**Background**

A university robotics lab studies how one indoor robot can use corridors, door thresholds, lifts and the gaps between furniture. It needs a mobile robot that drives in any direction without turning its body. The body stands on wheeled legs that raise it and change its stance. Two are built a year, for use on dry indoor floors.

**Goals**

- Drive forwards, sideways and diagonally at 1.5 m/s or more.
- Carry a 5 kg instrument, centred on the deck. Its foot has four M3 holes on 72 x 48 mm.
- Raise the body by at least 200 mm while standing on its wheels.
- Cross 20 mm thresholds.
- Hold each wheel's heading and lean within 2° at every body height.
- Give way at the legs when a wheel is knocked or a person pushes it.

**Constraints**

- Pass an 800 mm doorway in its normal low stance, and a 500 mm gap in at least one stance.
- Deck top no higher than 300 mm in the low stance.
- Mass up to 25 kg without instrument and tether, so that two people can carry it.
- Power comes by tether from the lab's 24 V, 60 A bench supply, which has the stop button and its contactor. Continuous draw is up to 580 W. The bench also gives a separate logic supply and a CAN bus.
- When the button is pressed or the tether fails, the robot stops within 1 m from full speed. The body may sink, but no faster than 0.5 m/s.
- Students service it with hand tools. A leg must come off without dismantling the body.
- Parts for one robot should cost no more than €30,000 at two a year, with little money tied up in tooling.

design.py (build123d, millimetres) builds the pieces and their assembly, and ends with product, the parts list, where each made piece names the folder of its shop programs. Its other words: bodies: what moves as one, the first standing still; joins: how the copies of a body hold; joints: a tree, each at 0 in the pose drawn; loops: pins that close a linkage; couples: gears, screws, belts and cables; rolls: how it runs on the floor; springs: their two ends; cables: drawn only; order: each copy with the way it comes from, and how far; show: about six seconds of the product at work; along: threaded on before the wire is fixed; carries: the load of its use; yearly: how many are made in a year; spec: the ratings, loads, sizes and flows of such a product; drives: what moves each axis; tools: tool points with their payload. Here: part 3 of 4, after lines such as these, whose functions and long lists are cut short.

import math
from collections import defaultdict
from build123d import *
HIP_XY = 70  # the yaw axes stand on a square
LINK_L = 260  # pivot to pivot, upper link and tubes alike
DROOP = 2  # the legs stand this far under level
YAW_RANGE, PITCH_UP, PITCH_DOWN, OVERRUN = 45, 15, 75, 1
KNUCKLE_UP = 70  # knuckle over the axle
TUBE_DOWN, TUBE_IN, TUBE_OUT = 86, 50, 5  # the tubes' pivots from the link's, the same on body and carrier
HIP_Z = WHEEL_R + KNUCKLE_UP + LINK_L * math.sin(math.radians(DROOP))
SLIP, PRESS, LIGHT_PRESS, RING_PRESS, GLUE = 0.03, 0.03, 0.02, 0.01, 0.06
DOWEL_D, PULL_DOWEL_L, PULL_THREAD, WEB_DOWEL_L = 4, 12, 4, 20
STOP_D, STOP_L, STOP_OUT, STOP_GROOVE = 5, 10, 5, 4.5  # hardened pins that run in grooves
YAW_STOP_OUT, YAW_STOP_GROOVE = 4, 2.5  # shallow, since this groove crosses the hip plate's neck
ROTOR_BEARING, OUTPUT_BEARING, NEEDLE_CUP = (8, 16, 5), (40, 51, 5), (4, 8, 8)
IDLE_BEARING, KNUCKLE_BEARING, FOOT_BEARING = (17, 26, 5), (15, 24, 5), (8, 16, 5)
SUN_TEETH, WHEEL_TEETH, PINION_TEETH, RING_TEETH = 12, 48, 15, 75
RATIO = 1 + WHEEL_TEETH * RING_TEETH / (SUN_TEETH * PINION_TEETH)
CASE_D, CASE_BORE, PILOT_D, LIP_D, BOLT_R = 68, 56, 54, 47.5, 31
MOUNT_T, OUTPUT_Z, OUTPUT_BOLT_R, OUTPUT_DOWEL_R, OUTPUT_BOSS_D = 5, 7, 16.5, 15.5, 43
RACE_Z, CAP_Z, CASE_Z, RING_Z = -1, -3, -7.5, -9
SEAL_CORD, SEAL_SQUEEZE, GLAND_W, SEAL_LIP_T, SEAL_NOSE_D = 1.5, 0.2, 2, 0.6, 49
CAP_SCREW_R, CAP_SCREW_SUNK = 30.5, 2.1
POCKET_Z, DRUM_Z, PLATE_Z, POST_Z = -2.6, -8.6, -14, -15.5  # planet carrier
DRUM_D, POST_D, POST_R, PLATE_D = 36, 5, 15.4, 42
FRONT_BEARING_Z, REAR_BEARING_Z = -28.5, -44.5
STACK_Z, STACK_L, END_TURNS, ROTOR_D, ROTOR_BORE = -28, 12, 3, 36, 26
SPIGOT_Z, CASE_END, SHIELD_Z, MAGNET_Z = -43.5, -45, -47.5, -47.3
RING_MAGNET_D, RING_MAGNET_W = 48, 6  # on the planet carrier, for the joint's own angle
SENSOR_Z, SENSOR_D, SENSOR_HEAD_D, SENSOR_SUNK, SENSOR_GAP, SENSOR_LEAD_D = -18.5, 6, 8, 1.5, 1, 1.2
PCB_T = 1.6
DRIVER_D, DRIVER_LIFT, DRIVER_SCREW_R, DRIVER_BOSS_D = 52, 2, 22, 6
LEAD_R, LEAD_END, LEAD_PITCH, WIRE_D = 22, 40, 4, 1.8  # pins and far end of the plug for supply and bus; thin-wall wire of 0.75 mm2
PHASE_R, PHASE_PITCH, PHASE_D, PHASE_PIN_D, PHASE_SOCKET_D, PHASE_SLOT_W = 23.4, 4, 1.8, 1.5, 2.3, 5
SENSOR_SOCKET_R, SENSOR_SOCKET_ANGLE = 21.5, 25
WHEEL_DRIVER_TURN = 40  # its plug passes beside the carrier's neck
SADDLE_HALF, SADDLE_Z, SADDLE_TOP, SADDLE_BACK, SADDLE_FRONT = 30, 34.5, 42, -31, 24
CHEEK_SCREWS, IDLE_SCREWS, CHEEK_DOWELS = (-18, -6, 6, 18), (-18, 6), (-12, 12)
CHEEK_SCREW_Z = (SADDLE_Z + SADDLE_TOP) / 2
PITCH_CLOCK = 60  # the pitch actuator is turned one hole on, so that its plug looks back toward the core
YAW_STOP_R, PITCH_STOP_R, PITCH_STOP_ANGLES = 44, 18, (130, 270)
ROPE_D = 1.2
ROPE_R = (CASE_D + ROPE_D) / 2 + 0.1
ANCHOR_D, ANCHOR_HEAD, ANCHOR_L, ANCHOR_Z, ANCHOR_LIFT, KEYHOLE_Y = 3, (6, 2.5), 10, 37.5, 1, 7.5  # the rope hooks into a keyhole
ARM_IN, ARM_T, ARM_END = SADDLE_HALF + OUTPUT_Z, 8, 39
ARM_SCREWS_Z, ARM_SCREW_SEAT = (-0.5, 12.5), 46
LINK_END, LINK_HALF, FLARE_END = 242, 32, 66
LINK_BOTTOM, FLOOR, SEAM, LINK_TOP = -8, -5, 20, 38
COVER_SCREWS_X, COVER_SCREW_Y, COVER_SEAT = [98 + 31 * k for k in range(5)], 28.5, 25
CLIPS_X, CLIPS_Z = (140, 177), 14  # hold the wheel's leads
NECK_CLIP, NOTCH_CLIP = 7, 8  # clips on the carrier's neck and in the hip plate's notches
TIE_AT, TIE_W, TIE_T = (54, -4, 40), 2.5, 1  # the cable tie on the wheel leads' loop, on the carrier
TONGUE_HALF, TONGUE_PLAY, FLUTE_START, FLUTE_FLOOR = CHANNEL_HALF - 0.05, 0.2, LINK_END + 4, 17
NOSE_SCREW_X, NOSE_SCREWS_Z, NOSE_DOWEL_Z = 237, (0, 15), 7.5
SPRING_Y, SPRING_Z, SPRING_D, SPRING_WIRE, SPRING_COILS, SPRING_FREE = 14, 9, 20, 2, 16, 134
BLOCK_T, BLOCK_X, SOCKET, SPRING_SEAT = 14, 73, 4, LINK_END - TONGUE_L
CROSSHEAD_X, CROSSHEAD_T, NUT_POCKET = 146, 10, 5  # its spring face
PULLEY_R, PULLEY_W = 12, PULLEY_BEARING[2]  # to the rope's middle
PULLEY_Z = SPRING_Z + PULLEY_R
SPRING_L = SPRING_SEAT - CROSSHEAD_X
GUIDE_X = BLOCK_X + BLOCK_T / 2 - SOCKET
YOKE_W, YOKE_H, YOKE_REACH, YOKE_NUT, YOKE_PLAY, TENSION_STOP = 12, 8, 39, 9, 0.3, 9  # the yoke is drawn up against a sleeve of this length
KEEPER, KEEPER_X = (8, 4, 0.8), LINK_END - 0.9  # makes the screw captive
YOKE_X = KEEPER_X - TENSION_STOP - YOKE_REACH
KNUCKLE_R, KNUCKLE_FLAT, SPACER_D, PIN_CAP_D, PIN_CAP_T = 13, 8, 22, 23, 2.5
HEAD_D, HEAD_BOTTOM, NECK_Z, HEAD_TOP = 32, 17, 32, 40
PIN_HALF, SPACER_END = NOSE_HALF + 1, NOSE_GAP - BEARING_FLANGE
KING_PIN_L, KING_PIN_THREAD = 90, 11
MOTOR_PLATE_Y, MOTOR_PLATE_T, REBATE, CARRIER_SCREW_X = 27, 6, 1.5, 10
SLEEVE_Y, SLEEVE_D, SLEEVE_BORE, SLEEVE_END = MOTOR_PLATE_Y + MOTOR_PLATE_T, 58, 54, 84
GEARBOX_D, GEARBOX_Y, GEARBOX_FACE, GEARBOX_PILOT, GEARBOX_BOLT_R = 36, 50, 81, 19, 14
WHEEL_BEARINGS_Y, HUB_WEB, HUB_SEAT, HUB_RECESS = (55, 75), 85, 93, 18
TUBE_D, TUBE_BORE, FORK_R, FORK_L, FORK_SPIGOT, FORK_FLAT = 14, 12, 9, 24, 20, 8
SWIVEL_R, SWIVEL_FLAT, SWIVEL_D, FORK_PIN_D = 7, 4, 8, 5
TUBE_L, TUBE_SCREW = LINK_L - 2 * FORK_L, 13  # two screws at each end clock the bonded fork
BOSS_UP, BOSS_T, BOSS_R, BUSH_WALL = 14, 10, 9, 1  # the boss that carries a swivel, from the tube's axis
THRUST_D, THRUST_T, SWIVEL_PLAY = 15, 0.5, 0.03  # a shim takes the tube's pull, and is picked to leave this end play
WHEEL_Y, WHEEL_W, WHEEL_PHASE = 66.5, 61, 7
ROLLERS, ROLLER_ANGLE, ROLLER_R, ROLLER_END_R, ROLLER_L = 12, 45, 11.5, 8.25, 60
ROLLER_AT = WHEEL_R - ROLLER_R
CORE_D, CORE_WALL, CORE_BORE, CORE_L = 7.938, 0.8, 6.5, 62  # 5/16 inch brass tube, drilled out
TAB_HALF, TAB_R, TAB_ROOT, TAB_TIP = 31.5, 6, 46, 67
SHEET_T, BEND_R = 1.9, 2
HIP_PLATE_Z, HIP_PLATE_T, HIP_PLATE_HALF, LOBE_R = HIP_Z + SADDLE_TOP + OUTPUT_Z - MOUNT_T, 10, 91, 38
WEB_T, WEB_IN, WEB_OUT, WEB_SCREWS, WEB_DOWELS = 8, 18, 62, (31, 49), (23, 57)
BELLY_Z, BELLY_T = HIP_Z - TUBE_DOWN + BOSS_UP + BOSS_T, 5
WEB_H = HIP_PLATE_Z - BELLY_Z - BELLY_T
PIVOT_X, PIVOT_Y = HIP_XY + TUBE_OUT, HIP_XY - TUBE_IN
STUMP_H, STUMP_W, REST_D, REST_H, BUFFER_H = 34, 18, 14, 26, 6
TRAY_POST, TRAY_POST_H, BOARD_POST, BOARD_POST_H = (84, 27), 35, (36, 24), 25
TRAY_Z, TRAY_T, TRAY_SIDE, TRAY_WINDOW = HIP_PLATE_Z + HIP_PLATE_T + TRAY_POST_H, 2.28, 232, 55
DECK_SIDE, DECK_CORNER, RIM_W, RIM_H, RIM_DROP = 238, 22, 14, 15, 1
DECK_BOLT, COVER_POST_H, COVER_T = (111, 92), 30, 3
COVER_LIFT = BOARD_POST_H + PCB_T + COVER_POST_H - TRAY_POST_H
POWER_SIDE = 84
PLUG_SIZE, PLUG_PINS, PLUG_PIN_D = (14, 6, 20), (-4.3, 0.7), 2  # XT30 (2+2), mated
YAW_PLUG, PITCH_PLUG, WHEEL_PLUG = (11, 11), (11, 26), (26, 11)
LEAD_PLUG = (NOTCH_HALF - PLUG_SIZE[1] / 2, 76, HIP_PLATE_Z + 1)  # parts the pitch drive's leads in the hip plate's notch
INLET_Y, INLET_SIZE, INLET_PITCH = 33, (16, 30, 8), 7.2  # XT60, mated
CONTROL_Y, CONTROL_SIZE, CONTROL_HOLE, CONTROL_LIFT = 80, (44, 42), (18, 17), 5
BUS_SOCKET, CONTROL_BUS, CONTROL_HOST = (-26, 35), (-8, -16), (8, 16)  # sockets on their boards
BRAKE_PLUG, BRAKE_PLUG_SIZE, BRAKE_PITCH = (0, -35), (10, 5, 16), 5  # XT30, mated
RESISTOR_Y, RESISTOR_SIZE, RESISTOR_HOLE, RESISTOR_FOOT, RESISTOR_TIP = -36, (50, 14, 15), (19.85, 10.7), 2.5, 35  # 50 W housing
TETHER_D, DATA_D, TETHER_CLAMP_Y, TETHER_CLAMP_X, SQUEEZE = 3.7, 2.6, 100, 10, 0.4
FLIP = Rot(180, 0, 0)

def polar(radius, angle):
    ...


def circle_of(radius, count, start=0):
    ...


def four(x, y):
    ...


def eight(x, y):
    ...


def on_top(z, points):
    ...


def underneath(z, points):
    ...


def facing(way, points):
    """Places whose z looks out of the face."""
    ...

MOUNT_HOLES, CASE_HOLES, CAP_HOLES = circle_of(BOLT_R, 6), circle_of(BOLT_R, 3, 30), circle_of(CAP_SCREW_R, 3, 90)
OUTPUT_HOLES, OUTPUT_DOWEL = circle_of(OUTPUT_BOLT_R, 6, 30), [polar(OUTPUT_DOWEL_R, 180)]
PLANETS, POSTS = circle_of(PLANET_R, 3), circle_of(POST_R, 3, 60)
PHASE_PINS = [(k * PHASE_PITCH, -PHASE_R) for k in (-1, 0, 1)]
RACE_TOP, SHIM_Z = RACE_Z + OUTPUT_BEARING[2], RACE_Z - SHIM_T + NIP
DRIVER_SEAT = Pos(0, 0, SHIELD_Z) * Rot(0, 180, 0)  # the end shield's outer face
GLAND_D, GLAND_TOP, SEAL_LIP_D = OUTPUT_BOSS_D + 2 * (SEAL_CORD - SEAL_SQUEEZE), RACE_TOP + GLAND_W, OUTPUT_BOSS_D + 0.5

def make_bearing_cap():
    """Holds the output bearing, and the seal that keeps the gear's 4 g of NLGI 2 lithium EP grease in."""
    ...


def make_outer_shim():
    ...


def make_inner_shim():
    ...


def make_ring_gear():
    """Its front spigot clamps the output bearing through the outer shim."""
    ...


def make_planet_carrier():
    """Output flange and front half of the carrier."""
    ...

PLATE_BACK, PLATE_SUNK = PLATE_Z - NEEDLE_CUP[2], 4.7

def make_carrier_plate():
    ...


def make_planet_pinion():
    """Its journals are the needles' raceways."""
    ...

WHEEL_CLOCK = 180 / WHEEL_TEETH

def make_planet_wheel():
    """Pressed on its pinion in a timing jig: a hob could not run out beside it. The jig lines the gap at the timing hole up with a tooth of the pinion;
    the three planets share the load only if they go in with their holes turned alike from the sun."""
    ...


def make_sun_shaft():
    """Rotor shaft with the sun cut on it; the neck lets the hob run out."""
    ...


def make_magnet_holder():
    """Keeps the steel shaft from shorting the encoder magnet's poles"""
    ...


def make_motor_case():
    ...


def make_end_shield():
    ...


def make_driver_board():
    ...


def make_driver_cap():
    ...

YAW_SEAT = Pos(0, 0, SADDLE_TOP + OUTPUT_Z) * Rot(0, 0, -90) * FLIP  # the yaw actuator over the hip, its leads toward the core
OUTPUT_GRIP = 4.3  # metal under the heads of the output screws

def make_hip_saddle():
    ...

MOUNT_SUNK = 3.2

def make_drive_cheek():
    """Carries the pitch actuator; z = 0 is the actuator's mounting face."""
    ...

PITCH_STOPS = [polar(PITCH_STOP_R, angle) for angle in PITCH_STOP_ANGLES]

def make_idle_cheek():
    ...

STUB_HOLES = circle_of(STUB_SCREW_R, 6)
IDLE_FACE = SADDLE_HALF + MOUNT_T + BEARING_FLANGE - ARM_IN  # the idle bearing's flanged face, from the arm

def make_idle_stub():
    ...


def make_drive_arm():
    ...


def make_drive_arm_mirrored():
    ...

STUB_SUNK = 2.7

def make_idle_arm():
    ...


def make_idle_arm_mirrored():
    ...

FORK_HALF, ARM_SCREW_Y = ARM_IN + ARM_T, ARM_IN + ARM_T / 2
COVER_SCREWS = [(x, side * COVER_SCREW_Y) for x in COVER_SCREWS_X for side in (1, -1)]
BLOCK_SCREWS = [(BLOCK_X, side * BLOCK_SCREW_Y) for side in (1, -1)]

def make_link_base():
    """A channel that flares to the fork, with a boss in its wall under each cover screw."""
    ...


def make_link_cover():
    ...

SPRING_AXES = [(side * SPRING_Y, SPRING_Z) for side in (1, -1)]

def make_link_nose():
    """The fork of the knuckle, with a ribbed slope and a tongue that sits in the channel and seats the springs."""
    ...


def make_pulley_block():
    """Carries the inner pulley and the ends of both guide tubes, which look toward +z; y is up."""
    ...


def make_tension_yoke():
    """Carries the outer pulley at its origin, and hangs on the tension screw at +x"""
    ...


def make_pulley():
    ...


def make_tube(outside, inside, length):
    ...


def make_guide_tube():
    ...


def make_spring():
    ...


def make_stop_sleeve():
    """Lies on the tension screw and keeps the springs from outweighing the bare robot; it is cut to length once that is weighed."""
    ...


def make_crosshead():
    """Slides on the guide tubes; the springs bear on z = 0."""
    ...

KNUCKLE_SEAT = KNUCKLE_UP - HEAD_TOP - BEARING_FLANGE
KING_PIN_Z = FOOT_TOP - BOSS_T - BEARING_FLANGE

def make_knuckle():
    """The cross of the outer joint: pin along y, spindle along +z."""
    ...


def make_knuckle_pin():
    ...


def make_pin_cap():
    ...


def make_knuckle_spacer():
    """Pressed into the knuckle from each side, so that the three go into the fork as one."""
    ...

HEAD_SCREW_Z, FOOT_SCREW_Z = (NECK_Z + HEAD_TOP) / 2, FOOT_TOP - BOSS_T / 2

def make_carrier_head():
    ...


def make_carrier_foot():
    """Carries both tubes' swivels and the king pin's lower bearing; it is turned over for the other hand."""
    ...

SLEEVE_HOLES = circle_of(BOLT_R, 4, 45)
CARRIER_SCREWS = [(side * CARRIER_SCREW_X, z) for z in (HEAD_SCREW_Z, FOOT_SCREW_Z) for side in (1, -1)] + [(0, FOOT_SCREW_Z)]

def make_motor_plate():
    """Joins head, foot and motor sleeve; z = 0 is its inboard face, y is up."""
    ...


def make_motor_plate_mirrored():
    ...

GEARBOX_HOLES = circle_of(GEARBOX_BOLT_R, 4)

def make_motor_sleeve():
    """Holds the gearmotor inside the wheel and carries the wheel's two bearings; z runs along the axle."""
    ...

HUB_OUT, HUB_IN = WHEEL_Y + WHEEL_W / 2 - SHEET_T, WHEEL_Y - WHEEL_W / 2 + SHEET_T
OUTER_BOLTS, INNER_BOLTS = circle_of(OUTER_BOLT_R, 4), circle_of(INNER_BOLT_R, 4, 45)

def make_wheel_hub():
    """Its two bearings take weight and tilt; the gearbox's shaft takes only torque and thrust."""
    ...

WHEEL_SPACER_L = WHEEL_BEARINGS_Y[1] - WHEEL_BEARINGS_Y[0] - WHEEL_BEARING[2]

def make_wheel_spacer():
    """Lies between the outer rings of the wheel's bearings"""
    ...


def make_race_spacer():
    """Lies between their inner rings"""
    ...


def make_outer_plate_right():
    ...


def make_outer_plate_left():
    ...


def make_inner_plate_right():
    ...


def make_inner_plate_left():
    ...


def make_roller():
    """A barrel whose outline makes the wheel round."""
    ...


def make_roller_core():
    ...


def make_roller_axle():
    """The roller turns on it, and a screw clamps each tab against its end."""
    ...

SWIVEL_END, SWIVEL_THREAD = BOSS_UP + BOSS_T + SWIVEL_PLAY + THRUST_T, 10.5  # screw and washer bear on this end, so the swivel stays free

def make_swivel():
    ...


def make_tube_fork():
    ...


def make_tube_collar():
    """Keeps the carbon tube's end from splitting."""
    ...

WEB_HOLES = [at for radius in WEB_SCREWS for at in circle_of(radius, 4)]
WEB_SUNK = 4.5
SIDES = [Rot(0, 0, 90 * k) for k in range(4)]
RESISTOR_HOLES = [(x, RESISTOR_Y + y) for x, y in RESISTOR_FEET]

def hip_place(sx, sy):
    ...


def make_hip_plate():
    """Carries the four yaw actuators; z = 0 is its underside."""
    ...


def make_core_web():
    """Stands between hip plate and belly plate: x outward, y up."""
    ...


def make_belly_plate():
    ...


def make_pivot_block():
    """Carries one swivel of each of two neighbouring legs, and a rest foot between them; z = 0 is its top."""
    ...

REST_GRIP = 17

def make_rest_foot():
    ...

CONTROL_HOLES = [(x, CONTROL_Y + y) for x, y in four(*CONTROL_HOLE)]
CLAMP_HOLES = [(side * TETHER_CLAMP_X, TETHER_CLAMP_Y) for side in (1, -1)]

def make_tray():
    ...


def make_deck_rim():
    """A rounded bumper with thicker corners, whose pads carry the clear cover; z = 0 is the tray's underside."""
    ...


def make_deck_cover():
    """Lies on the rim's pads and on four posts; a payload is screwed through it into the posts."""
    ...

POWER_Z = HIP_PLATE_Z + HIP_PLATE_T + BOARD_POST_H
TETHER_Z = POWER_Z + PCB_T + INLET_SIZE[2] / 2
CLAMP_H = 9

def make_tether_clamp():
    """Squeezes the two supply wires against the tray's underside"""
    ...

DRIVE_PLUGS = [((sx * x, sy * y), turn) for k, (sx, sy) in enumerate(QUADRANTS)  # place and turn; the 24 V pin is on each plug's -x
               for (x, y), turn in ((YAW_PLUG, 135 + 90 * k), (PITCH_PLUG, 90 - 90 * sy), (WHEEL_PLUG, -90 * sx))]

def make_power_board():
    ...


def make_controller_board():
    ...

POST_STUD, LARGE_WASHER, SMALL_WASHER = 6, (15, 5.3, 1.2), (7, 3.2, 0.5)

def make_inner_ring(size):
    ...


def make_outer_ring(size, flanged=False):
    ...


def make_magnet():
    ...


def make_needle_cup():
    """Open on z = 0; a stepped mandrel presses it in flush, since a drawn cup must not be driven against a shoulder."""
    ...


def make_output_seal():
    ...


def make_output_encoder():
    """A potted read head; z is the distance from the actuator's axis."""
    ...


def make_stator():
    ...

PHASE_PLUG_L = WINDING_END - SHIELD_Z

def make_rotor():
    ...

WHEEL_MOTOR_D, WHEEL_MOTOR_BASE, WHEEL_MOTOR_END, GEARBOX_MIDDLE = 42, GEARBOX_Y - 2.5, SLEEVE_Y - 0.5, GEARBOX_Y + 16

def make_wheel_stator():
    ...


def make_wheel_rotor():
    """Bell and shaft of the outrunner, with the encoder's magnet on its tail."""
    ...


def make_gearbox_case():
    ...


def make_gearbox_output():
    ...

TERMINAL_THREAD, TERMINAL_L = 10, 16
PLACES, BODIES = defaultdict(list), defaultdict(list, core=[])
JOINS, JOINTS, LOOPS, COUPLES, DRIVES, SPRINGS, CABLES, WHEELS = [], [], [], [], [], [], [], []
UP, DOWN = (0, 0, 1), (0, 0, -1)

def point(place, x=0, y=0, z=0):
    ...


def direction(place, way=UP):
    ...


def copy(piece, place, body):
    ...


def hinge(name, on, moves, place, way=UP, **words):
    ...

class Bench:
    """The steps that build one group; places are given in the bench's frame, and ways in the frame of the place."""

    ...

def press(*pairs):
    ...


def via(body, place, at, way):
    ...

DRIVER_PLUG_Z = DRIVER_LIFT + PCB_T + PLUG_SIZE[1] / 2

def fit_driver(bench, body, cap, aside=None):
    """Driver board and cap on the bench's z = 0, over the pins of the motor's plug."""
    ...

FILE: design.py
def wire_encoder(body, driver):
    """The output encoder's lead runs back along the case and plugs into the driver board."""
    outside, high = (CASE_D + SENSOR_LEAD_D) / 2 + 0.1, DRIVER_LIFT + PCB_T + 1.5
    stations = ((90, outside, SHIELD_Z - SENSOR_Z + SENSOR_HEAD_D / 2 - 0.2, UP), (90, outside, -8, UP), (76, outside, 0, (0, -1, 0.5)),
                (42, outside - 1, high, (-0.1, -1, 0)), (SENSOR_SOCKET_ANGLE, SENSOR_SOCKET_R + 2, high, (-1, 0, 0)))
    CABLES.append({"d": SENSOR_LEAD_D, "finish": "black rubber", "through": [via(body, driver * Rot(0, 0, angle), (r, 0, z), way) for angle, r, z, way in stations]})


def actuator(joint, frame, case, output, sense, peak, turned_by=0):
    """One leg actuator. sense is +1 if the joint turns the output anticlockwise about the actuator's z."""
    rotor, unit = f"{joint} rotor", Bench(f"{joint} actuator", frame)
    ring_per_carrier = RING_TEETH / PINION_TEETH
    carried = unit.at(frame * Rot(0, 0, turned_by))
    carrier = carried.put("Planet carrier", output)
    carried.put_all("Needle cup", output, on_top(POCKET_Z, PLANETS), DOWN, 22, press=carrier)
    carried.put_all("Dowel 4x8", output, on_top(OUTPUT_Z - 4, OUTPUT_DOWEL), travel=8, press=carrier)
    unit.put("Inner shim", output, Pos(0, 0, SHIM_Z))
    unit.bearing("Output bearing", output, case, Pos(0, 0, RACE_Z), UP)
    cap = Bench(f"{joint} bearing cap", frame)
    cap.put("Bearing cap", case)
    cap.put("Output seal", case, Pos(0, 0, GLAND_TOP - SEAL_CORD / 2), DOWN)
    unit.take(cap)
    unit.put("Outer shim", case, Pos(0, 0, SHIM_Z), DOWN)
    ring = unit.put("Ring gear", case, way=DOWN)
    unit.screw("Cap screw M2x5", case, on_top(-CAP_SCREW_SUNK, CAP_HOLES))
    wheels = []
    for k, at in enumerate(PLANETS):
        body = f"{joint} planet {k + 1}"
        planet = Bench(body, carried.frame * Pos(*at) * Rot(0, 0, 120 * k - ring_per_carrier * turned_by))
        pinion = planet.put("Planet pinion", body)
        wheels.append(planet.put("Planet wheel", body, Rot(0, 0, WHEEL_CLOCK), DOWN, press=pinion))
        unit.take(planet, DOWN)
        hinge(body, output, body, planet.frame)
        COUPLES.append({"follows": body, "drive": joint, "ratio": -sense * ring_per_carrier, "between": [pinion, ring], "planet": True})
    back = Bench(f"{joint} carrier plate", carried.frame)
    plate = back.put("Carrier plate", output)
    back.put_all("Needle cup", output, underneath(PLATE_Z, PLANETS), DOWN, 10, press=plate)
    back.put("Output encoder ring", output, Pos(0, 0, PLATE_BACK), DOWN, glue=plate)
    unit.take(back, DOWN)
    carried.screw("Cap screw M2.5x8", output, underneath(PLATE_BACK + PLATE_SUNK, POSTS))

    spindle = Bench(rotor, frame * Rot(0, 0, RATIO * turned_by))
    sun = spindle.put("Sun shaft", rotor)
    magnets = spindle.put("Leg motor rotor", rotor, travel=35, glue=sun)
    holder = spindle.put("Magnet holder", rotor, way=DOWN, glue=sun)
    spindle.put("Encoder magnet", rotor, Pos(0, 0, MAGNET_Z), DOWN, glue=holder)
    front = spindle.bearing("Rotor bearing", rotor, case, Pos(0, 0, FRONT_BEARING_Z), UP, 25)
    rear = spindle.bearing("Rotor bearing", rotor, case, Pos(0, 0, REAR_BEARING_Z), DOWN)
    motor = Bench(f"{joint} motor", frame)
    housing = motor.put("Motor case", case)
    stator = motor.put("Leg motor stator", case, way=DOWN, glue=housing)
    motor.put("Phase plug", case, DRIVER_SEAT, glue=stator)  # potted on the winding's ends; the end shield lines it up while the resin cures
    motor.take(spindle, DOWN, 40)
    motor.put("End shield", case, DRIVER_SEAT)
    press((front[0], sun), (rear[0], sun), (front[1], housing))
    unit.take(motor, DOWN)
    unit.screw("Cap screw M3x45", case, underneath(SHIELD_Z, CASE_HOLES))
    unit.put("Output encoder", case, Pos(0, 0, SENSOR_Z) * Rot(-90, 0, 0), travel=12, glue=housing)
    fit_driver(unit.at(frame * DRIVER_SEAT), case, "Driver cap")
    wire_encoder(case, frame * DRIVER_SEAT)
    hinge(rotor, case, rotor, frame * Pos(0, 0, STACK_Z))
    COUPLES.append({"follows": rotor, "drive": joint, "ratio": sense * RATIO, "between": [sun, wheels[0]], "planet": True})
    DRIVES.append({"joint": joint, "by": [stator, magnets], "rated": 9.5, "peak": peak, "speed": 180})
    return unit


def upper_link(leg, link, knuckle, hand):
    """The link with its compensator, nose and knuckle."""
    body, slider, cross = f"{leg} link", f"{leg} crosshead", f"{leg} knuckle"
    along = lambda x, way=1, y=0, z=0: Plane(origin=(x, y, z), x_dir=(0, way, 0), z_dir=(way, 0, 0)).location
    holders = {}
    for which, x, piece, place, pin_l in (("inner", BLOCK_X, "Pulley block", along(BLOCK_X), 40), ("outer", YOKE_X, "Tension yoke", Pos(YOKE_X, 0, PULLEY_Z), YOKE_W)):
        turning = f"{leg} {which} pulley"
        pulley = Bench(turning, link * Pos(x, 0, PULLEY_Z) * Rot(-90, 0, 0))
        sheave = pulley.put("Pulley", turning)
        inner, outer = pulley.bearing("Pulley bearing", body, turning, Pos(0, 0, -PULLEY_W / 2), UP)
        holder = Bench(f"{leg} {which} block", link)
        seat = holder.put(piece, body, place)
        holder.take(pulley)
        dowel = holder.at(pulley.frame).put(f"Dowel 5x{pin_l}", body, Pos(0, 0, -pin_l / 2), travel=pin_l + 5, press=seat)
        press((outer, sheave), (inner, dowel))  # the dowel is m6 but drawn at its nominal size
        hinge(turning, body, turning, pulley.frame)
        holders[which] = holder, seat
    (compensator, pulley_block), (yoke, _) = holders.values()
    head = Bench(slider, link * along(CROSSHEAD_X, z=SPRING_Z))
    head.put("Crosshead", slider)
    head.put("Rope terminal", slider, Pos(0, 0, -CROSSHEAD_T))
    head.put("Washer M3", slider, Pos(0, 0, NUT_POCKET - CROSSHEAD_T) * FLIP)
    head.put("Lock nut M3", slider, Pos(0, 0, NUT_POCKET - CROSSHEAD_T - SMALL_WASHER[2]) * FLIP)
    compensator.put_all("Guide tube", body, [along(GUIDE_X, 1, *axis) for axis in SPRING_AXES], glue=pulley_block)
    compensator.take(head, (1, 0, 0), 110)  # until the rope is drawn tight it lies back by the inner pulley, and the springs go on at their free length
    for spring, (y, z) in zip(compensator.put_all("Compensator spring", body, [along(CROSSHEAD_X, 1, *axis) for axis in SPRING_AXES], travel=90), SPRING_AXES):
        SPRINGS.append({"copy": spring, "from": [slider, point(link, CROSSHEAD_X, y, z)], "to": [body, point(link, CROSSHEAD_X + SPRING_L, y, z)]})
    per_degree = math.radians(ROPE_R)
    JOINTS.append({"name": slider, "type": "slide", "on": body, "moves": slider, "at": point(head.frame), "axis": direction(head.frame),
                   "range": [-per_degree * (PITCH_DOWN - DROOP), per_degree * (PITCH_UP + DROOP)]})

    nose = Bench(f"{leg} nose", link)
    fork = nose.put("Link nose", body)
    pin_way = nose.at(knuckle * Rot(-90 * hand, 0, 0))  # z looks toward the wheel's side
    races = [pin_way.bearing("Knuckle bearing", cross, body, turn * Pos(0, 0, SPACER_END), DOWN, 6, then=(0, 40 * side * hand, 0))  # from inside the fork
             for turn, side in ((Location(), 1), (FLIP, -1))]
    JOINS.append([races[hand > 0][1], fork, "glue"])  # this one locates the knuckle; the other floats, and lies back in its seat while the knuckle goes in
    spindle = Bench(cross, knuckle)
    block = spindle.put("Knuckle", cross, FLIP)
    for turn in (Location(), FLIP):
        spindle.at(pin_way.frame).put("Knuckle spacer", cross, turn, travel=10, press=block)
    on_spindle, _ = spindle.bearing("Knuckle bearing", cross, f"{leg} carrier", Pos(0, 0, -KNUCKLE_SEAT) * FLIP, UP)
    nose.take(spindle, DOWN, 40)
    pin_way.put("Knuckle pin", cross, way=DOWN, travel=65)
    pin_way.put("Pin cap", cross, Pos(0, 0, PIN_HALF))
    pin_way.screw("Countersunk screw M4x16", cross, [Pos(0, 0, PIN_HALF + PIN_CAP_T)])
    press((on_spindle, block))

    bench = Bench(body, link)
    base = bench.put("Link base", body)
    bench.take(compensator, UP, 40)
    bench.screw("Countersunk screw M3x8", body, underneath(LINK_BOTTOM, BLOCK_SCREWS))
    bench.take(nose, (1, 0, 0), 20)
    for side in (1, -1):
        bench.put_all("Pull dowel", body, facing((0, -side, 0), [(NOSE_SCREW_X, side * (TONGUE_HALF + MOUNT_T), NOSE_DOWEL_Z)]), DOWN, 20, press=fork)
        bench.screw("Cap screw M3x10", body, facing((0, side, 0), [(NOSE_SCREW_X, side * (LINK_HALF - MOUNT_SUNK), z) for z in NOSE_SCREWS_Z]))
    tensioner, = bench.screw("Cap screw M4x30", body, facing((1, 0, 0), [(FLUTE_START, 0, PULLEY_Z)]))
    bench.put("Retaining washer", body, along(KEEPER_X, z=PULLEY_Z), DOWN, 27, then=(0, 20, 0), clamp=tensioner)
    bench.put("Stop sleeve", body, along(KEEPER_X - TENSION_STOP, z=PULLEY_Z), DOWN, 27, then=(0, 20, 0))
    bench.take(yoke, (-1, 0, 0), 17, then=(0, 0, 30))
    bench.put("Link cover", body)
    bench.screw("Cap screw M3x10", body, on_top(COVER_SEAT, COVER_SCREWS))
    flank = [Plane(origin=(x, -hand * LINK_HALF, CLIPS_Z), x_dir=UP, z_dir=(0, -hand, 0)).location for x in CLIPS_X]
    bench.put_all("Cable clip", body, flank, glue=base)
    return bench, block


def close_shaft(bench, body, z):
    bench.put("Large washer M5", body, Pos(0, 0, z), travel=8)
    bench.screw("Button screw M5x10", body, [Pos(0, 0, z + LARGE_WASHER[2])])


def fit_swivel(bench, fixed, turning, boss, place):
    """A swivel in its flanged bush, held by a screw and washer over its thrust shim. The wrapped bushes come oversize and are drawn as fitted"""
    here = bench.at(place)
    here.put("Swivel bush", fixed, Pos(0, 0, BOSS_UP), DOWN, 14, press=boss)
    group = Bench(turning, place)
    swivel = group.put("Swivel", turning)
    group.put("Eye bush", turning, Rot(90, 0, 0) * Pos(0, 0, -SWIVEL_FLAT), press=swivel)
    here.take(group, DOWN, 16)
    here.put("Thrust shim", turning, Pos(0, 0, SWIVEL_END - THRUST_T), travel=8)
    close_shaft(here, turning, SWIVEL_END)


def wheel_carrier(leg, carrier, hand, swivels):
    """The carrier with its wheel drive; swivels are the places of the tubes' outer pivots."""
    body, wheel, rotor, cross = f"{leg} carrier", f"{leg} wheel", f"{leg} wheel rotor", f"{leg} knuckle"
    axle = carrier * Rot(-90, 0, 0)
    drive = Bench(f"{leg} wheel drive", axle)
    drive.put("Motor sleeve", body)
    case, stator = copy("Wheel gearbox case", axle, body), copy("Wheel motor stator", axle, body)
    output, bell = copy("Wheel gearbox output", axle * Rot(0, 0, WHEEL_TURN), wheel), copy("Wheel motor rotor", axle, rotor)
    drive.step([case, stator, output, bell], axle, DOWN, 70)
    drive.screw("Countersunk screw M3x8", body, on_top(SLEEVE_END, GEARBOX_HOLES))
    hinge(wheel, body, wheel, axle * Pos(0, 0, WHEEL_Y), (0, 0, round(direction(axle)[1])))
    hinge(rotor, body, rotor, axle * Pos(0, 0, GEARBOX_Y), (0, 0, round(direction(axle)[1])))
    COUPLES.append({"follows": rotor, "drive": wheel, "ratio": 15, "between": [bell, output], "unit": True})
    DRIVES.append({"joint": wheel, "by": [stator, bell], "rated": 1.83, "peak": 4.57, "speed": 1675})

    bench = Bench(body, carrier)
    face = bench.at(carrier * Pos(0, MOTOR_PLATE_Y, 0) * Rot(90, 0, 0))
    plate = face.put("Motor plate" if hand > 0 else "Motor plate mirrored", body)
    driver = face.at(face.frame * Rot(0, 0, -hand * WHEEL_DRIVER_TURN))
    bottom = Bench(f"{leg} carrier foot", carrier)
    foot = bottom.put("Carrier foot", body, Pos(0, 0, FOOT_SCREW_Z) * Rot(0, 90 - 90 * hand, 0))
    lower = bottom.bearing("Foot bearing", cross, body, Pos(0, 0, KING_PIN_Z), DOWN)
    press((lower[1], foot))
    for turning, place in swivels:
        fit_swivel(bottom, body, turning, foot, place)
    head = bench.put("Carrier head", body)
    bench.take(bottom, (0, -1, 0))
    face.screw("Countersunk screw M4x12", body, underneath(-MOTOR_PLATE_T, CARRIER_SCREWS))
    driver.put("Phase plug", body, way=DOWN, travel=15, glue=plate)
    bench.take(drive, (0, 1, 0))
    face.screw("Cap screw M3x12", body, on_top(0, SLEEVE_HOLES))
    for x, y in PHASE_PINS:  # the motor's stiff leads are cut to length, and bow out to the sleeve's wall, clear of the bell
        run = ((y, MOTOR_PLATE_Y - WHEEL_MOTOR_BASE), (y - 2, (MOTOR_PLATE_Y - WHEEL_MOTOR_BASE - PHASE_PLUG_L) / 2), (y, -PHASE_PLUG_L))
        CABLES.append({"d": PHASE_D, "finish": "black rubber", "through": [via(body, driver.frame, (x, *at), UP) for at in run]})
    fit_driver(driver, body, "Wheel driver cap", polar(hand * CASE_D, hand * WHEEL_DRIVER_TURN))
    bench.put("Cable clip", body, Plane(origin=(hand * HEAD_D / 2, NECK_CLIP, HEAD_SCREW_Z), x_dir=(0, 1, 0), z_dir=(hand, 0, 0)).location, travel=5, glue=head)
    return bench


WHEEL_TURN = 30 + WHEEL_PHASE

def mecanum_wheel(leg, axle, hand):
    body, side = f"{leg} wheel", "right" if hand > 0 else "left"
    bench = Bench(body, axle)
    hub = bench.put("Wheel hub", body)
    _, outboard = bench.bearing("Wheel bearing", f"{leg} carrier", body, Pos(0, 0, WHEEL_BEARINGS_Y[1]), DOWN, 50)
    for spacer, moves_with in (("Wheel spacer", body), ("Race spacer", f"{leg} carrier")):
        bench.put(spacer, moves_with, Pos(0, 0, WHEEL_BEARINGS_Y[1] - WHEEL_SPACER_L), DOWN, 45)
    _, inboard = bench.bearing("Wheel bearing", f"{leg} carrier", body, Pos(0, 0, WHEEL_BEARINGS_Y[0]), DOWN, 30)
    press((outboard, hub), (inboard, hub))
    bench.put(f"Inner plate {side}", body, Pos(0, 0, HUB_IN - SHEET_T), DOWN)
    bench.screw("Button screw M3x8", body, underneath(HUB_IN - SHEET_T, INNER_BOLTS))
    bench.put(f"Outer plate {side}", body, Pos(0, 0, HUB_OUT + SHEET_T) * FLIP, DOWN)
    bench.screw("Button screw M3x8", body, on_top(HUB_OUT + SHEET_T, OUTER_BOLTS))
    treads = []
    for k in range(ROLLERS):
        turning = f"{leg} roller {k + 1}"
        roller = Bench(turning, axle * Rot(0, 0, 360 * k / ROLLERS) * Pos(ROLLER_AT, 0, WHEEL_Y) * Rot(-hand * ROLLER_ANGLE, 0, 0))
        core = roller.put("Roller core", turning, Pos(0, 0, -CORE_L / 2))
        treads.append(roller.put("Roller", turning, travel=65, overmould=core))
        roller.put("Roller axle", body, travel=65)
        here = bench.at(roller.frame)
        here.take(roller, (1, 0, 0))
        for end in (Location(), FLIP):
            here.screw("Button screw M4x10", body, [end * Pos(0, 0, TAB_HALF + SHEET_T)])
        hinge(turning, body, turning, roller.frame)
    WHEELS.append([body, *treads])
    return bench


def build_core(robot):
    robot.put("Belly plate", "core", Pos(0, 0, BELLY_Z))
    for k, side in enumerate(SIDES):
        group = Bench(f"core web {k + 1}", side * Pos(0, 0, BELLY_Z + BELLY_T))
        web = group.put("Core web", "core", Rot(90, 0, 0))
        for z, way in ((0, DOWN), (WEB_H, UP)):
            group.put_all("Dowel 4x20", "core", [Pos(x, 0, z - WEB_DOWEL_L / 2) for x in WEB_DOWELS], way, 12, press=web)
        robot.take(group, UP, 20)
    blocks = robot.put_all("Pivot block", "core", [side * Pos(0, 0, BELLY_Z) for side in SIDES], DOWN, 20)
    robot.screw("Cap screw M4x25", "core", underneath(BELLY_Z - BOSS_T, WEB_HOLES))
    feet = robot.put_all("Rest foot", "core", on_top(BELLY_Z - STUMP_H, circle_of(PIVOT_X, 4)), DOWN, 10)
    robot.screw("Cap screw M4x25", "core", underneath(BELLY_Z - STUMP_H - REST_GRIP, circle_of(PIVOT_X, 4)))
    for foot, place in zip(feet, on_top(BELLY_Z - STUMP_H - REST_H, circle_of(PIVOT_X, 4))):
        robot.put("Rest buffer", "core", place, DOWN, 8, press=foot)
    plate = robot.put("Hip plate", "core", Pos(0, 0, HIP_PLATE_Z))
    robot.screw("Cap screw M4x16", "core", on_top(HIP_PLATE_Z + HIP_PLATE_T - WEB_SUNK, WEB_HOLES))
    for x, y in four(*LEAD_PLUG[:2]):
        robot.put("Lead plug", "core", Pos(x, y, LEAD_PLUG[2]) * Rot(0, 0, 90), glue=plate)
    for side in SIDES[::2]:
        wall = [side * Plane(origin=(WEB_OUT, y, HIP_PLATE_Z + HIP_PLATE_T / 2), x_dir=(0, 1, 0), z_dir=(1, 0, 0)).location for y in (NOTCH_CLIP, -NOTCH_CLIP)]
        robot.put_all("Cable clip", "core", wall, glue=plate)
    return blocks


def bolt_output(bench, body):
    """The screws of an actuator's output; the bench's z = 0 is the flange's face."""
    bench.screw("Cap screw M3x10", body, on_top(OUTPUT_GRIP, OUTPUT_HOLES))


def build_leg(robot, leg, sx, sy, pivot_blocks):
    hand = sx * sy  # the idle side of the hip is on its +y for +1; the other two legs are mirror images
    hip_body, link_body, carrier_body = f"{leg} hip", f"{leg} link", f"{leg} carrier"
    yaw, pitch, level = f"{leg} yaw", f"{leg} pitch", (0, 1, 0)
    reach = Rot(0, DROOP, 0) * Pos(LINK_L, 0, 0) * Rot(0, -DROOP, 0)
    hip = hip_place(sx, sy)
    link, knuckle = hip * Rot(0, DROOP, 0), hip * reach
    carrier = Pos(knuckle.position) * Pos(0, 0, -KNUCKLE_UP) * Rot(0, 0, 90 - 90 * sy)
    swing, lift = [-YAW_RANGE, YAW_RANGE], [-PITCH_UP - DROOP, PITCH_DOWN - DROOP]
    hinge(yaw, "core", hip_body, hip, range=swing)  # the controller must keep two neighbouring wheels from meeting when both swing fully in
    hinge(pitch, hip_body, link_body, hip, level, range=lift)
    hinge(f"{leg} knuckle pitch", link_body, f"{leg} knuckle", knuckle, (0, -1, 0), range=lift)
    hinge(f"{leg} knuckle yaw", f"{leg} knuckle", carrier_body, knuckle, DOWN, range=swing)

    # Yaw actuator and saddle
    seat = robot.at(hip * YAW_SEAT)
    seat.take(actuator(yaw, seat.frame, "core", hip_body, -1, 20), DOWN)
    seat.screw("Cap screw M3x10", "core", on_top(MOUNT_T - MOUNT_SUNK, MOUNT_HOLES))
    group = Bench(f"{leg} saddle", hip)
    saddle = group.put("Hip saddle", hip_body)
    group.put("Stop pin", hip_body, Pos(-YAW_STOP_R, 0, SADDLE_TOP + YAW_STOP_OUT - STOP_L), press=saddle)
    robot.take(group, DOWN, 15)
    bolt_output(robot.at(seat.frame * Pos(0, 0, OUTPUT_Z)), hip_body)

    # Pitch actuator, cheeks, fork and link
    outward = lambda frame, side, distance: frame * Rot(0, 0, 90 + 90 * side) * Rot(90, 0, 0) * Pos(0, 0, distance)  # z out of that side, y up
    sideways = lambda frame, side, distance: frame * Rot(-90 * side, 0, 0) * Pos(0, 0, distance)  # z out of that side, x along the leg
    limb = Bench(f"{leg} leg", outward(hip, -hand, SADDLE_HALF))
    clocked = hand * PITCH_CLOCK
    limb.take(actuator(pitch, limb.frame * Rot(0, 0, clocked), hip_body, link_body, -hand, 30, turned_by=90 - 90 * hand - hand * DROOP - clocked))
    limb.put("Drive cheek", hip_body)
    limb.screw("Cap screw M3x10", hip_body, on_top(MOUNT_T - MOUNT_SUNK, MOUNT_HOLES))
    driven, idle = limb.at(sideways(link, -hand, ARM_IN)), limb.at(sideways(link, hand, ARM_IN))
    driven.put("Drive arm" if hand > 0 else "Drive arm mirrored", link_body)
    bolt_output(driven, link_body)
    upper, spindle = upper_link(leg, link, knuckle, hand)
    limb.at(link).take(upper, (1, 0, 0))
    arm_screws = lambda side: facing((1, 0, 0), [(ARM_SCREW_SEAT, side * ARM_SCREW_Y, z) for z in ARM_SCREWS_Z])
    limb.at(link).screw("Cap screw M4x16", link_body, arm_screws(-hand))
    side = Bench(f"{leg} idle side", idle.frame)
    cheek = side.at(hip).put("Idle cheek", hip_body, Pos(0, hand * (SADDLE_HALF + MOUNT_T / 2), 0) * Rot(90, 0, 0))
    _, outer = side.bearing("Idle bearing", link_body, hip_body, Pos(0, 0, IDLE_FACE) * FLIP, DOWN)
    press((outer, cheek))
    side.at(hip).put_all("Stop pin", hip_body, facing((0, hand, 0), [(x, hand * (SADDLE_HALF + MOUNT_T + STOP_OUT - STOP_L), z) for x, z in PITCH_STOPS]), press=cheek)
    side.put("Idle stub", link_body)
    side.put("Idle arm mirrored" if hand > 0 else "Idle arm", link_body)
    side.screw("Cap screw M2.5x8", link_body, on_top(ARM_T - STUB_SUNK, STUB_HOLES))
    idle.take(side)
    limb.at(link).screw("Cap screw M4x16", link_body, arm_screws(hand))
    robot.take(limb, DOWN, 12)
    for way, screws in ((-hand, CHEEK_SCREWS), (hand, IDLE_SCREWS)):
        outside = lambda places: [(x, way * (SADDLE_HALF + MOUNT_T), CHEEK_SCREW_Z) for x in places]
        robot.at(hip).put_all("Pull dowel", hip_body, facing((0, -way, 0), outside(CHEEK_DOWELS)), DOWN, 14, press=saddle)
        robot.at(hip).screw("Cap screw M3x10", hip_body, facing((0, way, 0), outside(screws)))
    # Anchor and terminal come swaged on the rope, which is hooked in slack and drawn tight from outside; the order has only the two ends
    anchor = copy("Rope anchor", hip * Pos(-ROPE_R, 0, ANCHOR_Z), hip_body)
    JOINS.append([anchor, saddle, "rests"])
    way_out = ((0, 0, ANCHOR_LIFT + 0.2), (0, KEYHOLE_Y, 0), (0, 0, -8), (-12, 0, 0), (0, 0, -HIP_Z))
    robot.steps.append({"put": [anchor], "path": [point(Rot(hip.orientation), *move) for move in way_out]})
    COUPLES.append({"follows": f"{leg} crosshead", "drive": pitch, "ratio": -math.radians(ROPE_R), "cable": True})

    # Carrier and the two tubes that keep it square
    heading = Rot(hip.orientation)
    pivots = [Pos(sx * x, sy * y, HIP_Z - TUBE_DOWN) * heading for x, y in ((PIVOT_X, PIVOT_Y), (PIVOT_Y, PIVOT_X))]
    tubes = [f"{leg} tube {k}" for k in (1, 2)]
    robot.take(wheel_carrier(leg, carrier, hand, [(f"{tube} outer swivel", pivot * reach * FLIP) for tube, pivot in zip(tubes, pivots)]), DOWN, 90)
    # The king pin is bonded last and pushed up until its washer meets the foot bearing, so the bond takes up the stack and the screw loads no balls
    king_pin = Bench(f"{leg} king pin", carrier * Pos(0, 0, KING_PIN_Z) * FLIP)
    king_pin.put("King pin", f"{leg} knuckle", FLIP, glue=spindle)
    king_pin.put("Washer M5", f"{leg} knuckle", travel=5)
    king_pin.screw("Button screw M5x10", f"{leg} knuckle", [Pos(0, 0, 1)])
    robot.take(king_pin, DOWN, KING_PIN_L + 5)
    for tube, pivot, block in zip(tubes, pivots, (pivot_blocks[1 - sx], pivot_blocks[2 - sy])):
        inner, outer = f"{tube} inner swivel", f"{tube} outer swivel"
        fit_swivel(robot, "core", inner, block, pivot * Rot(0, 0, 180))
        rod = Bench(tube, pivot * Rot(0, 90 + DROOP, 0))
        carbon = rod.put("Carbon tube", tube, Pos(0, 0, FORK_L))
        forks = []
        for end in (Location(), Pos(0, 0, LINK_L) * FLIP):
            rod.put("Tube collar", tube, end * Pos(0, 0, FORK_L), DOWN, glue=carbon)
            forks.append(rod.put("Tube fork", tube, end, DOWN, glue=carbon))
            for side in (1, -1):
                rod.at(rod.frame * end).screw("Button screw M3x6", tube, facing((0, side, 0), [(0, side * TUBE_D / 2, FORK_L + TUBE_SCREW)]))
        robot.at(rod.frame * Rot(0, -20, 0)).take(rod, DOWN)
        robot.steps[-1]["turn"] = {"at": point(pivot * reach), "axis": direction(pivot, level), "angle": -20}
        for fork, end in zip(forks, (pivot, pivot * reach)):
            away = 1 if (hip.inverse() * pivot).position.Y > 0 else -1
            robot.at(end * Rot(-90 * away, 0, 0)).put("Dowel 5x16", tube, Pos(0, 0, -FORK_FLAT), DOWN if end is pivot else UP, 18, press=fork)
        hinge(inner, "core", inner, pivot, range=swing)
        hinge(f"{tube} inner pin", inner, tube, pivot, level, range=lift)
        hinge(f"{tube} outer pin", tube, outer, pivot * reach, (0, -1, 0), range=lift)
        for depth in (BOSS_UP + 1, BOSS_UP + BOSS_T - 2):
            LOOPS.append({"between": [outer, carrier_body], "at": point(pivot * reach, z=-depth), "axis": UP})

    # Wheel
    axle = robot.at(carrier * Rot(-90, 0, 0) * Rot(0, 0, WHEEL_TURN))
    axle.take(mecanum_wheel(leg, axle.frame, hand), UP, 65)
    close_shaft(axle, f"{leg} wheel", HUB_SEAT)
    wire_leg(leg, sx, sy, hip, link, carrier)
    tie = copy("Cable tie", carrier * Pos(hand * TIE_AT[0], *TIE_AT[1:]) * Rot(0, 0, 90 * hand), carrier_body)
    robot.steps.append({"put": [tie], "in_place": "tied"})


def build_deck(robot):
    top = HIP_PLATE_Z + HIP_PLATE_T
    robot.put("Brake resistor", "core", Pos(0, RESISTOR_Y, top))  # the hip plate is its heat sink
    robot.screw("Button screw M3x8", "core", on_top(top + RESISTOR_FOOT, RESISTOR_HOLES))
    robot.put_all("Board post", "core", on_top(top, four(*BOARD_POST)))
    power = Bench("power board", Pos(0, 0, POWER_Z))
    pcb = power.put("Power board", "core")
    power.put_all("Drive plug", "core", [Pos(*at, PCB_T) * Rot(0, 0, turn) for at, turn in DRIVE_PLUGS], solder=pcb)
    power.put("Supply plug", "core", Pos(0, INLET_Y + INLET_SIZE[1] / 2 - 2, PCB_T), solder=pcb)
    power.put("Brake plug", "core", Pos(*BRAKE_PLUG, PCB_T), solder=pcb)
    robot.take(power, UP, 40)
    robot.put_all("Cover post", "core", on_top(POWER_Z + PCB_T, four(*BOARD_POST)))
    robot.put_all("Tray post", "core", on_top(top, eight(*TRAY_POST)))
    tray = Bench("tray", Pos(0, 0, TRAY_Z))
    tray.put("Tray", "core")
    tray.put("Tether clamp", "core", Pos(0, TETHER_CLAMP_Y, 0), DOWN)
    tray.screw("Button screw M3x16", "core", on_top(TRAY_T, CLAMP_HOLES))
    tray.put_all("Lock nut M3", "core", underneath(-CLAMP_H, CLAMP_HOLES))
    tray.put_all("Board spacer", "core", on_top(TRAY_T, CONTROL_HOLES))
    tray.put("Controller board", "core", Pos(0, CONTROL_Y, TRAY_T + CONTROL_LIFT))
    tray.screw("Button screw M3x16", "core", on_top(TRAY_T + CONTROL_LIFT + PCB_T, CONTROL_HOLES))
    tray.put_all("Lock nut M3", "core", underneath(0, CONTROL_HOLES))
    robot.take(tray, UP, 40)
    robot.screw("Button screw M3x8", "core", on_top(TRAY_Z + TRAY_T, eight(*TRAY_POST)))
    deck = robot.at(tray.frame)
    deck.put("Deck rim", "core")
    deck.put("Deck cover", "core", Pos(0, 0, COVER_LIFT))
    deck.screw("Button screw M3x30", "core", on_top(COVER_LIFT + COVER_T, eight(*DECK_BOLT)))
    deck.put_all("Lock nut M3", "core", underneath(0, eight(*DECK_BOLT)), travel=12)


# ---------------------------------------------------------------- leads, ropes and tether

LEAD_COLOURS = ("#c0281e rubber", "#8c8c90 rubber", "black rubber")  # 24 V, the CAN pair in one sheath, 0 V
BEND = 6  # of the leads over plugs and pads


def harness(stations, hand=1):
    """Three leads side by side. A station is body, frame, point, way, and the step from one lead to the next."""
    for k, finish in zip((-hand, 0, hand), LEAD_COLOURS):
        CABLES.append({"d": WIRE_D, "finish": finish, "through": [via(body, frame, Vector(at) + Vector(step) * k, way) for body, frame, at, way, step in stations]})


def wire_leg(leg, sx, sy, hip, link, carrier):
    hand, top = sx * sy, POWER_Z + PCB_T + PLUG_SIZE[2]
    scaled = lambda signs, *vectors: [tuple(s * v for s, v in zip(signs, vector)) for vector in vectors]
    on_core = lambda *vectors: ("core", Location(), *scaled((sx, sy, 1), *vectors))
    on_diagonal = lambda *vectors: ("core", hip, *vectors)
    on_hip = lambda *vectors: (f"{leg} hip", hip, *scaled((1, hand, 1), *vectors))
    on_link = lambda *vectors: (f"{leg} link", link, *scaled((1, hand, 1), *vectors))
    on_carrier = lambda *vectors: (f"{leg} carrier", carrier, *scaled((hand, 1, 1), *vectors))
    plug = DRIVER_PLUG_Z - SHIELD_Z  # from an actuator's mounting face
    close, wide = WIRE_D + 0.2, LEAD_PITCH

    start, over, yaw_plug = math.sqrt(2) * (YAW_PLUG[0] - HIP_XY), top + BEND - HIP_Z, SADDLE_TOP + OUTPUT_Z + plug
    harness([on_diagonal(at, way, (0, wide, 0)) for at, way in (((start, 0, top - HIP_Z), UP), ((start + BEND, 0, over), (1, 0, 0)),
                                                                ((-LEAD_END - 2 * BEND, 0, over), (1, 0, 0)), ((-LEAD_END, 0, yaw_plug), (1, 0, 0)))])

    def over_the_edge(turn):
        """From a plug of the power board down past its edge."""
        beside, out = PITCH_PLUG
        edge = POWER_SIDE / 2 + 6
        return [on_core(turn(at), turn(way), turn((step, 0, 0))) for at, way, step in (
            ((beside, out, top), UP, wide), ((beside, out + BEND, top + BEND), (0, 1, 0), wide), ((beside + 2, edge - BEND, top + BEND), (0, 1, 0), 3),
            ((beside + 2, edge, top), DOWN, 3), ((beside + 2, edge, POWER_Z + BEND), DOWN, close))]

    plug_x, plug_y, plug_top = Vector(LEAD_PLUG) + (0, 0, PLUG_SIZE[2])
    harness(over_the_edge(lambda v: v) + [on_core((plug_x - 1, plug_y - 14, plug_top + 8), (0, 1, 0), (1.5, 0, 1.5)),
                                          on_core((plug_x, plug_y, plug_top), DOWN, (0, wide, 0))], hand)
    back, up = polar(1, 90 + PITCH_CLOCK)
    harness([
        on_core(LEAD_PLUG, DOWN, (0, wide, 0)),
        on_core((9, WEB_OUT + 14, HIP_Z - 16), DOWN, (close, 0, 0)), on_core((12, WEB_OUT, HIP_Z - 34), (0.2, -1, 0), (close, 0, 0)),
        on_hip((-56, 18, 10), UP, (close, 0, 0)), on_hip((-46, 22, 23), (1, 0.3, 0), (0, 0, -close)),
        on_hip((back * LEAD_END, plug - SADDLE_HALF, up * LEAD_END), (-back, 0, -up), (-up * wide, 0, back * wide))], hand)

    flank, (out, up) = -LINK_HALF - WIRE_D, polar(1, 90 - WHEEL_DRIVER_TURN)
    harness(over_the_edge(lambda v: (v[1], v[0], v[2])) + [
        *[on_core((WEB_OUT + WIRE_D, NOTCH_CLIP, HIP_PLATE_Z + z), DOWN, (0, close, 0)) for z in (HIP_PLATE_T - 1, 1)],
        on_core((WEB_OUT + 22, 11, HIP_Z - 10), (0.2, 0, -1), (0, close, 0)),
        on_link((0, -FORK_HALF - 10, -32), (1, 0.1, 0), (0, close, 0)), on_link((31, -FORK_HALF - 5, 0), (0.4, 0, 1), (0, close, 0)),
        on_link((70, flank - 6, 18), (1, 0.25, 0), (0, 0.6, close)), *[on_link((x, flank, CLIPS_Z), (1, 0, 0), (0, 0, close)) for x in CLIPS_X],
        on_link((LINK_END, flank - 1, 22), (1, -0.1, 0), (0, 0, close)),
        *[on_carrier(Vector(TIE_AT) + (0, 0, z), DOWN, (0, close, 0)) for z in (TIE_W, -TIE_W)], on_carrier((36, 5, -4), (-1, 0.2, 0), (0, close, 0)),
        *[on_carrier((HEAD_D / 2 + WIRE_D, NECK_CLIP, HEAD_SCREW_Z + z), UP, (0, close, 0)) for z in (-3.5, 3.5)],
        on_carrier((27, 11, 48), (1, 0.6, 0), (-0.8, close, 0)), on_carrier((33, 18, 41), (-0.1, 0.5, -1), (-close, 1, 1)),
        on_carrier((out * LEAD_END, MOTOR_PLATE_Y - DRIVER_PLUG_Z, up * LEAD_END), (-out, 0, -up), (-up * wide, 0, out * wide))], -hand)

    # The compensator's rope: from the saddle under the pitch actuator, over both pulleys, back to the crosshead
    leave = math.degrees(math.atan2(PULLEY_Z, BLOCK_X) - math.acos((ROPE_R + PULLEY_R) / math.hypot(BLOCK_X, PULLEY_Z)))

    def wrap(body, frame, centre, radius, angles, sense):
        return [via(body, frame, (centre[0] + polar(radius, a)[0], 0, centre[1] + polar(radius, a)[1]), (polar(sense, a + 90)[0], 0, polar(sense, a + 90)[1])) for a in angles]

    CABLES.append({"d": ROPE_D, "finish": "stainless steel", "through": [
        via(f"{leg} hip", hip, (-ROPE_R, 0, ANCHOR_Z - ANCHOR_L), DOWN), *wrap(f"{leg} hip", hip, (0, 0), ROPE_R, (180, 212, 245), 1),
        *wrap(f"{leg} link", link, (0, 0), ROPE_R, (leave,), 1), *wrap(f"{leg} link", link, (BLOCK_X, PULLEY_Z), PULLEY_R, (leave + 180, 90), -1),
        *wrap(f"{leg} link", link, (YOKE_X, PULLEY_Z), PULLEY_R, (90, 30, -30, -90), -1),
        via(f"{leg} crosshead", link, (CROSSHEAD_X - CROSSHEAD_T + TERMINAL_L, 0, SPRING_Z), (-1, 0, 0))]})


TETHER = ((185, 243), (240, 234), (315, 217), (390, 230), (465, 249), (550, 283), (635, 345), (715, 423), (795, 503))  # along the diagonal, high
TETHER_ASIDE, TETHER_TWIST = 25, 100  # degrees from station to station


def wire_deck():
    world, diagonal, outward = Location(), Rot(0, 0, 45), (0, 1, 0)
    control_top, under_cover = TRAY_Z + TRAY_T + CONTROL_LIFT + PCB_T, TRAY_Z + COVER_LIFT - (DATA_D - SQUEEZE) / 2
    bus_x, bus_y = CONTROL_BUS[0], CONTROL_Y + CONTROL_BUS[1]
    CABLES.append({"d": WIRE_D, "finish": "#d8d2c0 rubber", "through": [
        via("core", world, (*BUS_SOCKET, POWER_Z + PCB_T), UP), via("core", world, (-22, 46, control_top + 3), (0.2, 1, 0.6)),
        via("core", world, (bus_x - 5, bus_y - 5, control_top + 7), (1, 1, 0)), via("core", world, (bus_x, bus_y, control_top), DOWN)]})
    plug_top, edge, lug_z = POWER_Z + PCB_T + BRAKE_PLUG_SIZE[2], BRAKE_PLUG[1] - 2 * BEND, HIP_PLATE_Z + HIP_PLATE_T + RESISTOR_SIZE[2] / 2
    for side in (1, -1):  # the brake resistor's leads
        run = (((BRAKE_PITCH / 2, BRAKE_PLUG[1], plug_top), UP), ((BRAKE_PITCH / 2, edge + BEND, plug_top + BEND), (0, -1, 0)), ((BRAKE_PITCH / 2, edge, plug_top), DOWN),
               ((BRAKE_PITCH / 2, edge, lug_z + BEND), DOWN), ((BRAKE_PITCH / 2 + BEND, edge - 1, lug_z), (side, 0, 0)), ((RESISTOR_TIP, edge - 1, lug_z), (side, 0, 0)),
               ((RESISTOR_TIP + BEND, RESISTOR_Y - BEND, lug_z), outward), ((RESISTOR_TIP, RESISTOR_Y, lug_z), (-side, 0, 0)))
        CABLES.append({"d": WIRE_D, "finish": "white rubber", "through": [via("core", world, (side * x, y, z), way) for (x, y, z), way in run]})
    host_x, host_y = CONTROL_HOST[0], CONTROL_Y + CONTROL_HOST[1]
    clamped = TRAY_Z - (TETHER_D - SQUEEZE) / 2
    run = ((INLET_Y + INLET_SIZE[1] - 2, TETHER_Z), (TETHER_CLAMP_Y - 4, clamped), (TETHER_CLAMP_Y + 4, clamped), (DECK_SIDE / 2, TETHER_Z))
    starts = [[via("core", world, (side * INLET_PITCH / 2, y, z), outward) for y, z in run] for side in (1, -1)]
    starts.append([via("core", world, (host_x, host_y, control_top), UP), via("core", world, (host_x, host_y + 8.5, under_cover), outward),
                   via("core", world, (host_x, DECK_SIDE / 2 + 2, under_cover), outward)])
    for k, (start, d, finish) in enumerate(zip(starts, (TETHER_D, TETHER_D, DATA_D), ("#c8322a rubber", "#3a3028 rubber", "#d8c060 rubber"))):
        twisted = [polar(3.5, 120 * k + TETHER_TWIST * n) for n in range(len(TETHER))]
        CABLES.append({"d": d, "finish": finish, "through": start + [["core", point(diagonal, u, TETHER_ASIDE + a, z + b)] for (u, z), (a, b) in zip(TETHER, twisted)]})


LEGS = {"front left": (1, 1), "rear left": (-1, 1), "rear right": (-1, -1), "front right": (1, -1)}
ROBOT = Bench("robot")
PIVOT_BLOCKS = build_core(ROBOT)
for leg_name, quadrant in LEGS.items():
    build_leg(ROBOT, leg_name, *quadrant, PIVOT_BLOCKS)
build_deck(ROBOT)
wire_deck()


def copies(piece, shape):
    return [place * shape for place in PLACES[piece]]


if __name__ == "__main__":
    assembly = Compound(children=[
        *copies("Hip plate", make_hip_plate()),  # Hip plate
        *copies("Core web", make_core_web()),  # Core web
        *copies("Belly plate", make_belly_plate()),  # Belly plate
        *copies("Pivot block", make_pivot_block()),  # Pivot block
        *copies("Rest foot", make_rest_foot()),  # Rest foot
        *copies("Tray", make_tray()),  # Tray
        *copies("Deck rim", make_deck_rim()),  # Deck rim
        *copies("Deck cover", make_deck_cover()),  # Deck cover
        *copies("Tether clamp", make_tether_clamp()),  # Tether clamp
        *copies("Power board", make_power_board()),  # Power board
        *copies("Controller board", make_controller_board()),  # Controller board
        *copies("Driver board", make_driver_board()),  # Driver board
        *copies("Bearing cap", make_bearing_cap()),  # Bearing cap
        *copies("Ring gear", make_ring_gear()),  # Ring gear
        *copies("Outer shim", make_outer_shim()),  # Outer shim
        *copies("Inner shim", make_inner_shim()),  # Inner shim
        *copies("Planet carrier", make_planet_carrier()),  # Planet carrier
        *copies("Carrier plate", make_carrier_plate()),  # Carrier plate
        *copies("Planet pinion", make_planet_pinion()),  # Planet pinion
        *copies("Planet wheel", make_planet_wheel()),  # Planet wheel
        *copies("Sun shaft", make_sun_shaft()),  # Sun shaft
        *copies("Magnet holder", make_magnet_holder()),  # Magnet holder
        *copies("Motor case", make_motor_case()),  # Motor case
        *copies("End shield", make_end_shield()),  # End shield
        *copies("Driver cap", make_driver_cap()),  # Driver cap
        *copies("Wheel driver cap", make_driver_cap()),  # Wheel driver cap
        *copies("Hip saddle", make_hip_saddle()),  # Hip saddle
        *copies("Drive cheek", make_drive_cheek()),  # Drive cheek
        *copies("Idle cheek", make_idle_cheek()),  # Idle cheek
        *copies("Idle stub", make_idle_stub()),  # Idle stub
        *copies("Drive arm", make_drive_arm()),  # Drive arm
        *copies("Drive arm mirrored", make_drive_arm_mirrored()),  # Drive arm mirrored
        *copies("Idle arm", make_idle_arm()),  # Idle arm
        *copies("Idle arm mirrored", make_idle_arm_mirrored()),  # Idle arm mirrored
        *copies("Link base", make_link_base()),  # Link base
        *copies("Link cover", make_link_cover()),  # Link cover
        *copies("Link nose", make_link_nose()),  # Link nose
        *copies("Pulley block", make_pulley_block()),  # Pulley block
        *copies("Tension yoke", make_tension_yoke()),  # Tension yoke
        *copies("Pulley", make_pulley()),  # Pulley
        *copies("Guide tube", make_guide_tube()),  # Guide tube
        *copies("Compensator spring", make_spring()),  # Compensator spring
        *copies("Stop sleeve", make_stop_sleeve()),  # Stop sleeve
        *copies("Crosshead", make_crosshead()),  # Crosshead
        *copies("Knuckle", make_knuckle()),  # Knuckle
        *copies("Knuckle pin", make_knuckle_pin()),  # Knuckle pin
        *copies("Pin cap", make_pin_cap()),  # Pin cap
        *copies("Knuckle spacer", make_knuckle_spacer()),  # Knuckle spacer
        *copies("Carrier head", make_carrier_head()),  # Carrier head
        *copies("Carrier foot", make_carrier_foot()),  # Carrier foot
        *copies("Motor plate", make_motor_plate()),  # Motor plate
        *copies("Motor plate mirrored", make_motor_plate_mirrored()),  # Motor plate mirrored
        *copies("Motor sleeve", make_motor_sleeve()),  # Motor sleeve
        *copies("Wheel hub", make_wheel_hub()),  # Wheel hub
        *copies("Wheel spacer", make_wheel_spacer()),  # Wheel spacer
        *copies("Race spacer", make_race_spacer()),  # Race spacer
        *copies("Outer plate right", make_outer_plate_right()),  # Outer plate right
        *copies("Outer plate left", make_outer_plate_left()),  # Outer plate left
        *copies("Inner plate right", make_inner_plate_right()),  # Inner plate right
        *copies("Inner plate left", make_inner_plate_left()),  # Inner plate left
        *copies("Roller", make_roller()),  # Roller
        *copies("Roller core", make_roller_core()),  # Roller core
        *copies("Roller axle", make_roller_axle()),  # Roller axle
        *copies("Swivel", make_swivel()),  # Swivel
        *copies("Tube fork", make_tube_fork()),  # Tube fork
        *copies("Tube collar", make_tube_collar()),  # Tube collar
        *copies("Leg motor stator", make_stator()),  # Leg motor stator
        *copies("Leg motor rotor", make_rotor()),  # Leg motor rotor
        *copies("Encoder magnet", make_magnet()),  # Encoder magnet
        *copies("Output encoder", make_output_encoder()),  # Output encoder
        *copies("Output encoder ring", make_tube(RING_MAGNET_D, PLATE_D + GLUE, RING_MAGNET_W)),  # Output encoder ring
        *copies("Output seal", make_output_seal()),  # Output seal
        *copies("Wheel motor stator", make_wheel_stator()),  # Wheel motor stator
        *copies("Wheel motor rotor", make_wheel_rotor()),  # Wheel motor rotor
        *copies("Wheel gearbox case", make_gearbox_case()),  # Wheel gearbox case
        *copies("Wheel gearbox output", make_gearbox_output()),  # Wheel gearbox output
        *copies("Needle cup", make_needle_cup()),  # Needle cup
        *copies("Output bearing inner", make_inner_ring(OUTPUT_BEARING)),  # Output bearing inner
        *copies("Output bearing outer", make_outer_ring(OUTPUT_BEARING)),  # Output bearing outer
        *copies("Rotor bearing inner", make_inner_ring(ROTOR_BEARING)),  # Rotor bearing inner
        *copies("Rotor bearing outer", make_outer_ring(ROTOR_BEARING)),  # Rotor bearing outer
        *copies("Idle bearing inner", make_inner_ring(IDLE_BEARING)),  # Idle bearing inner
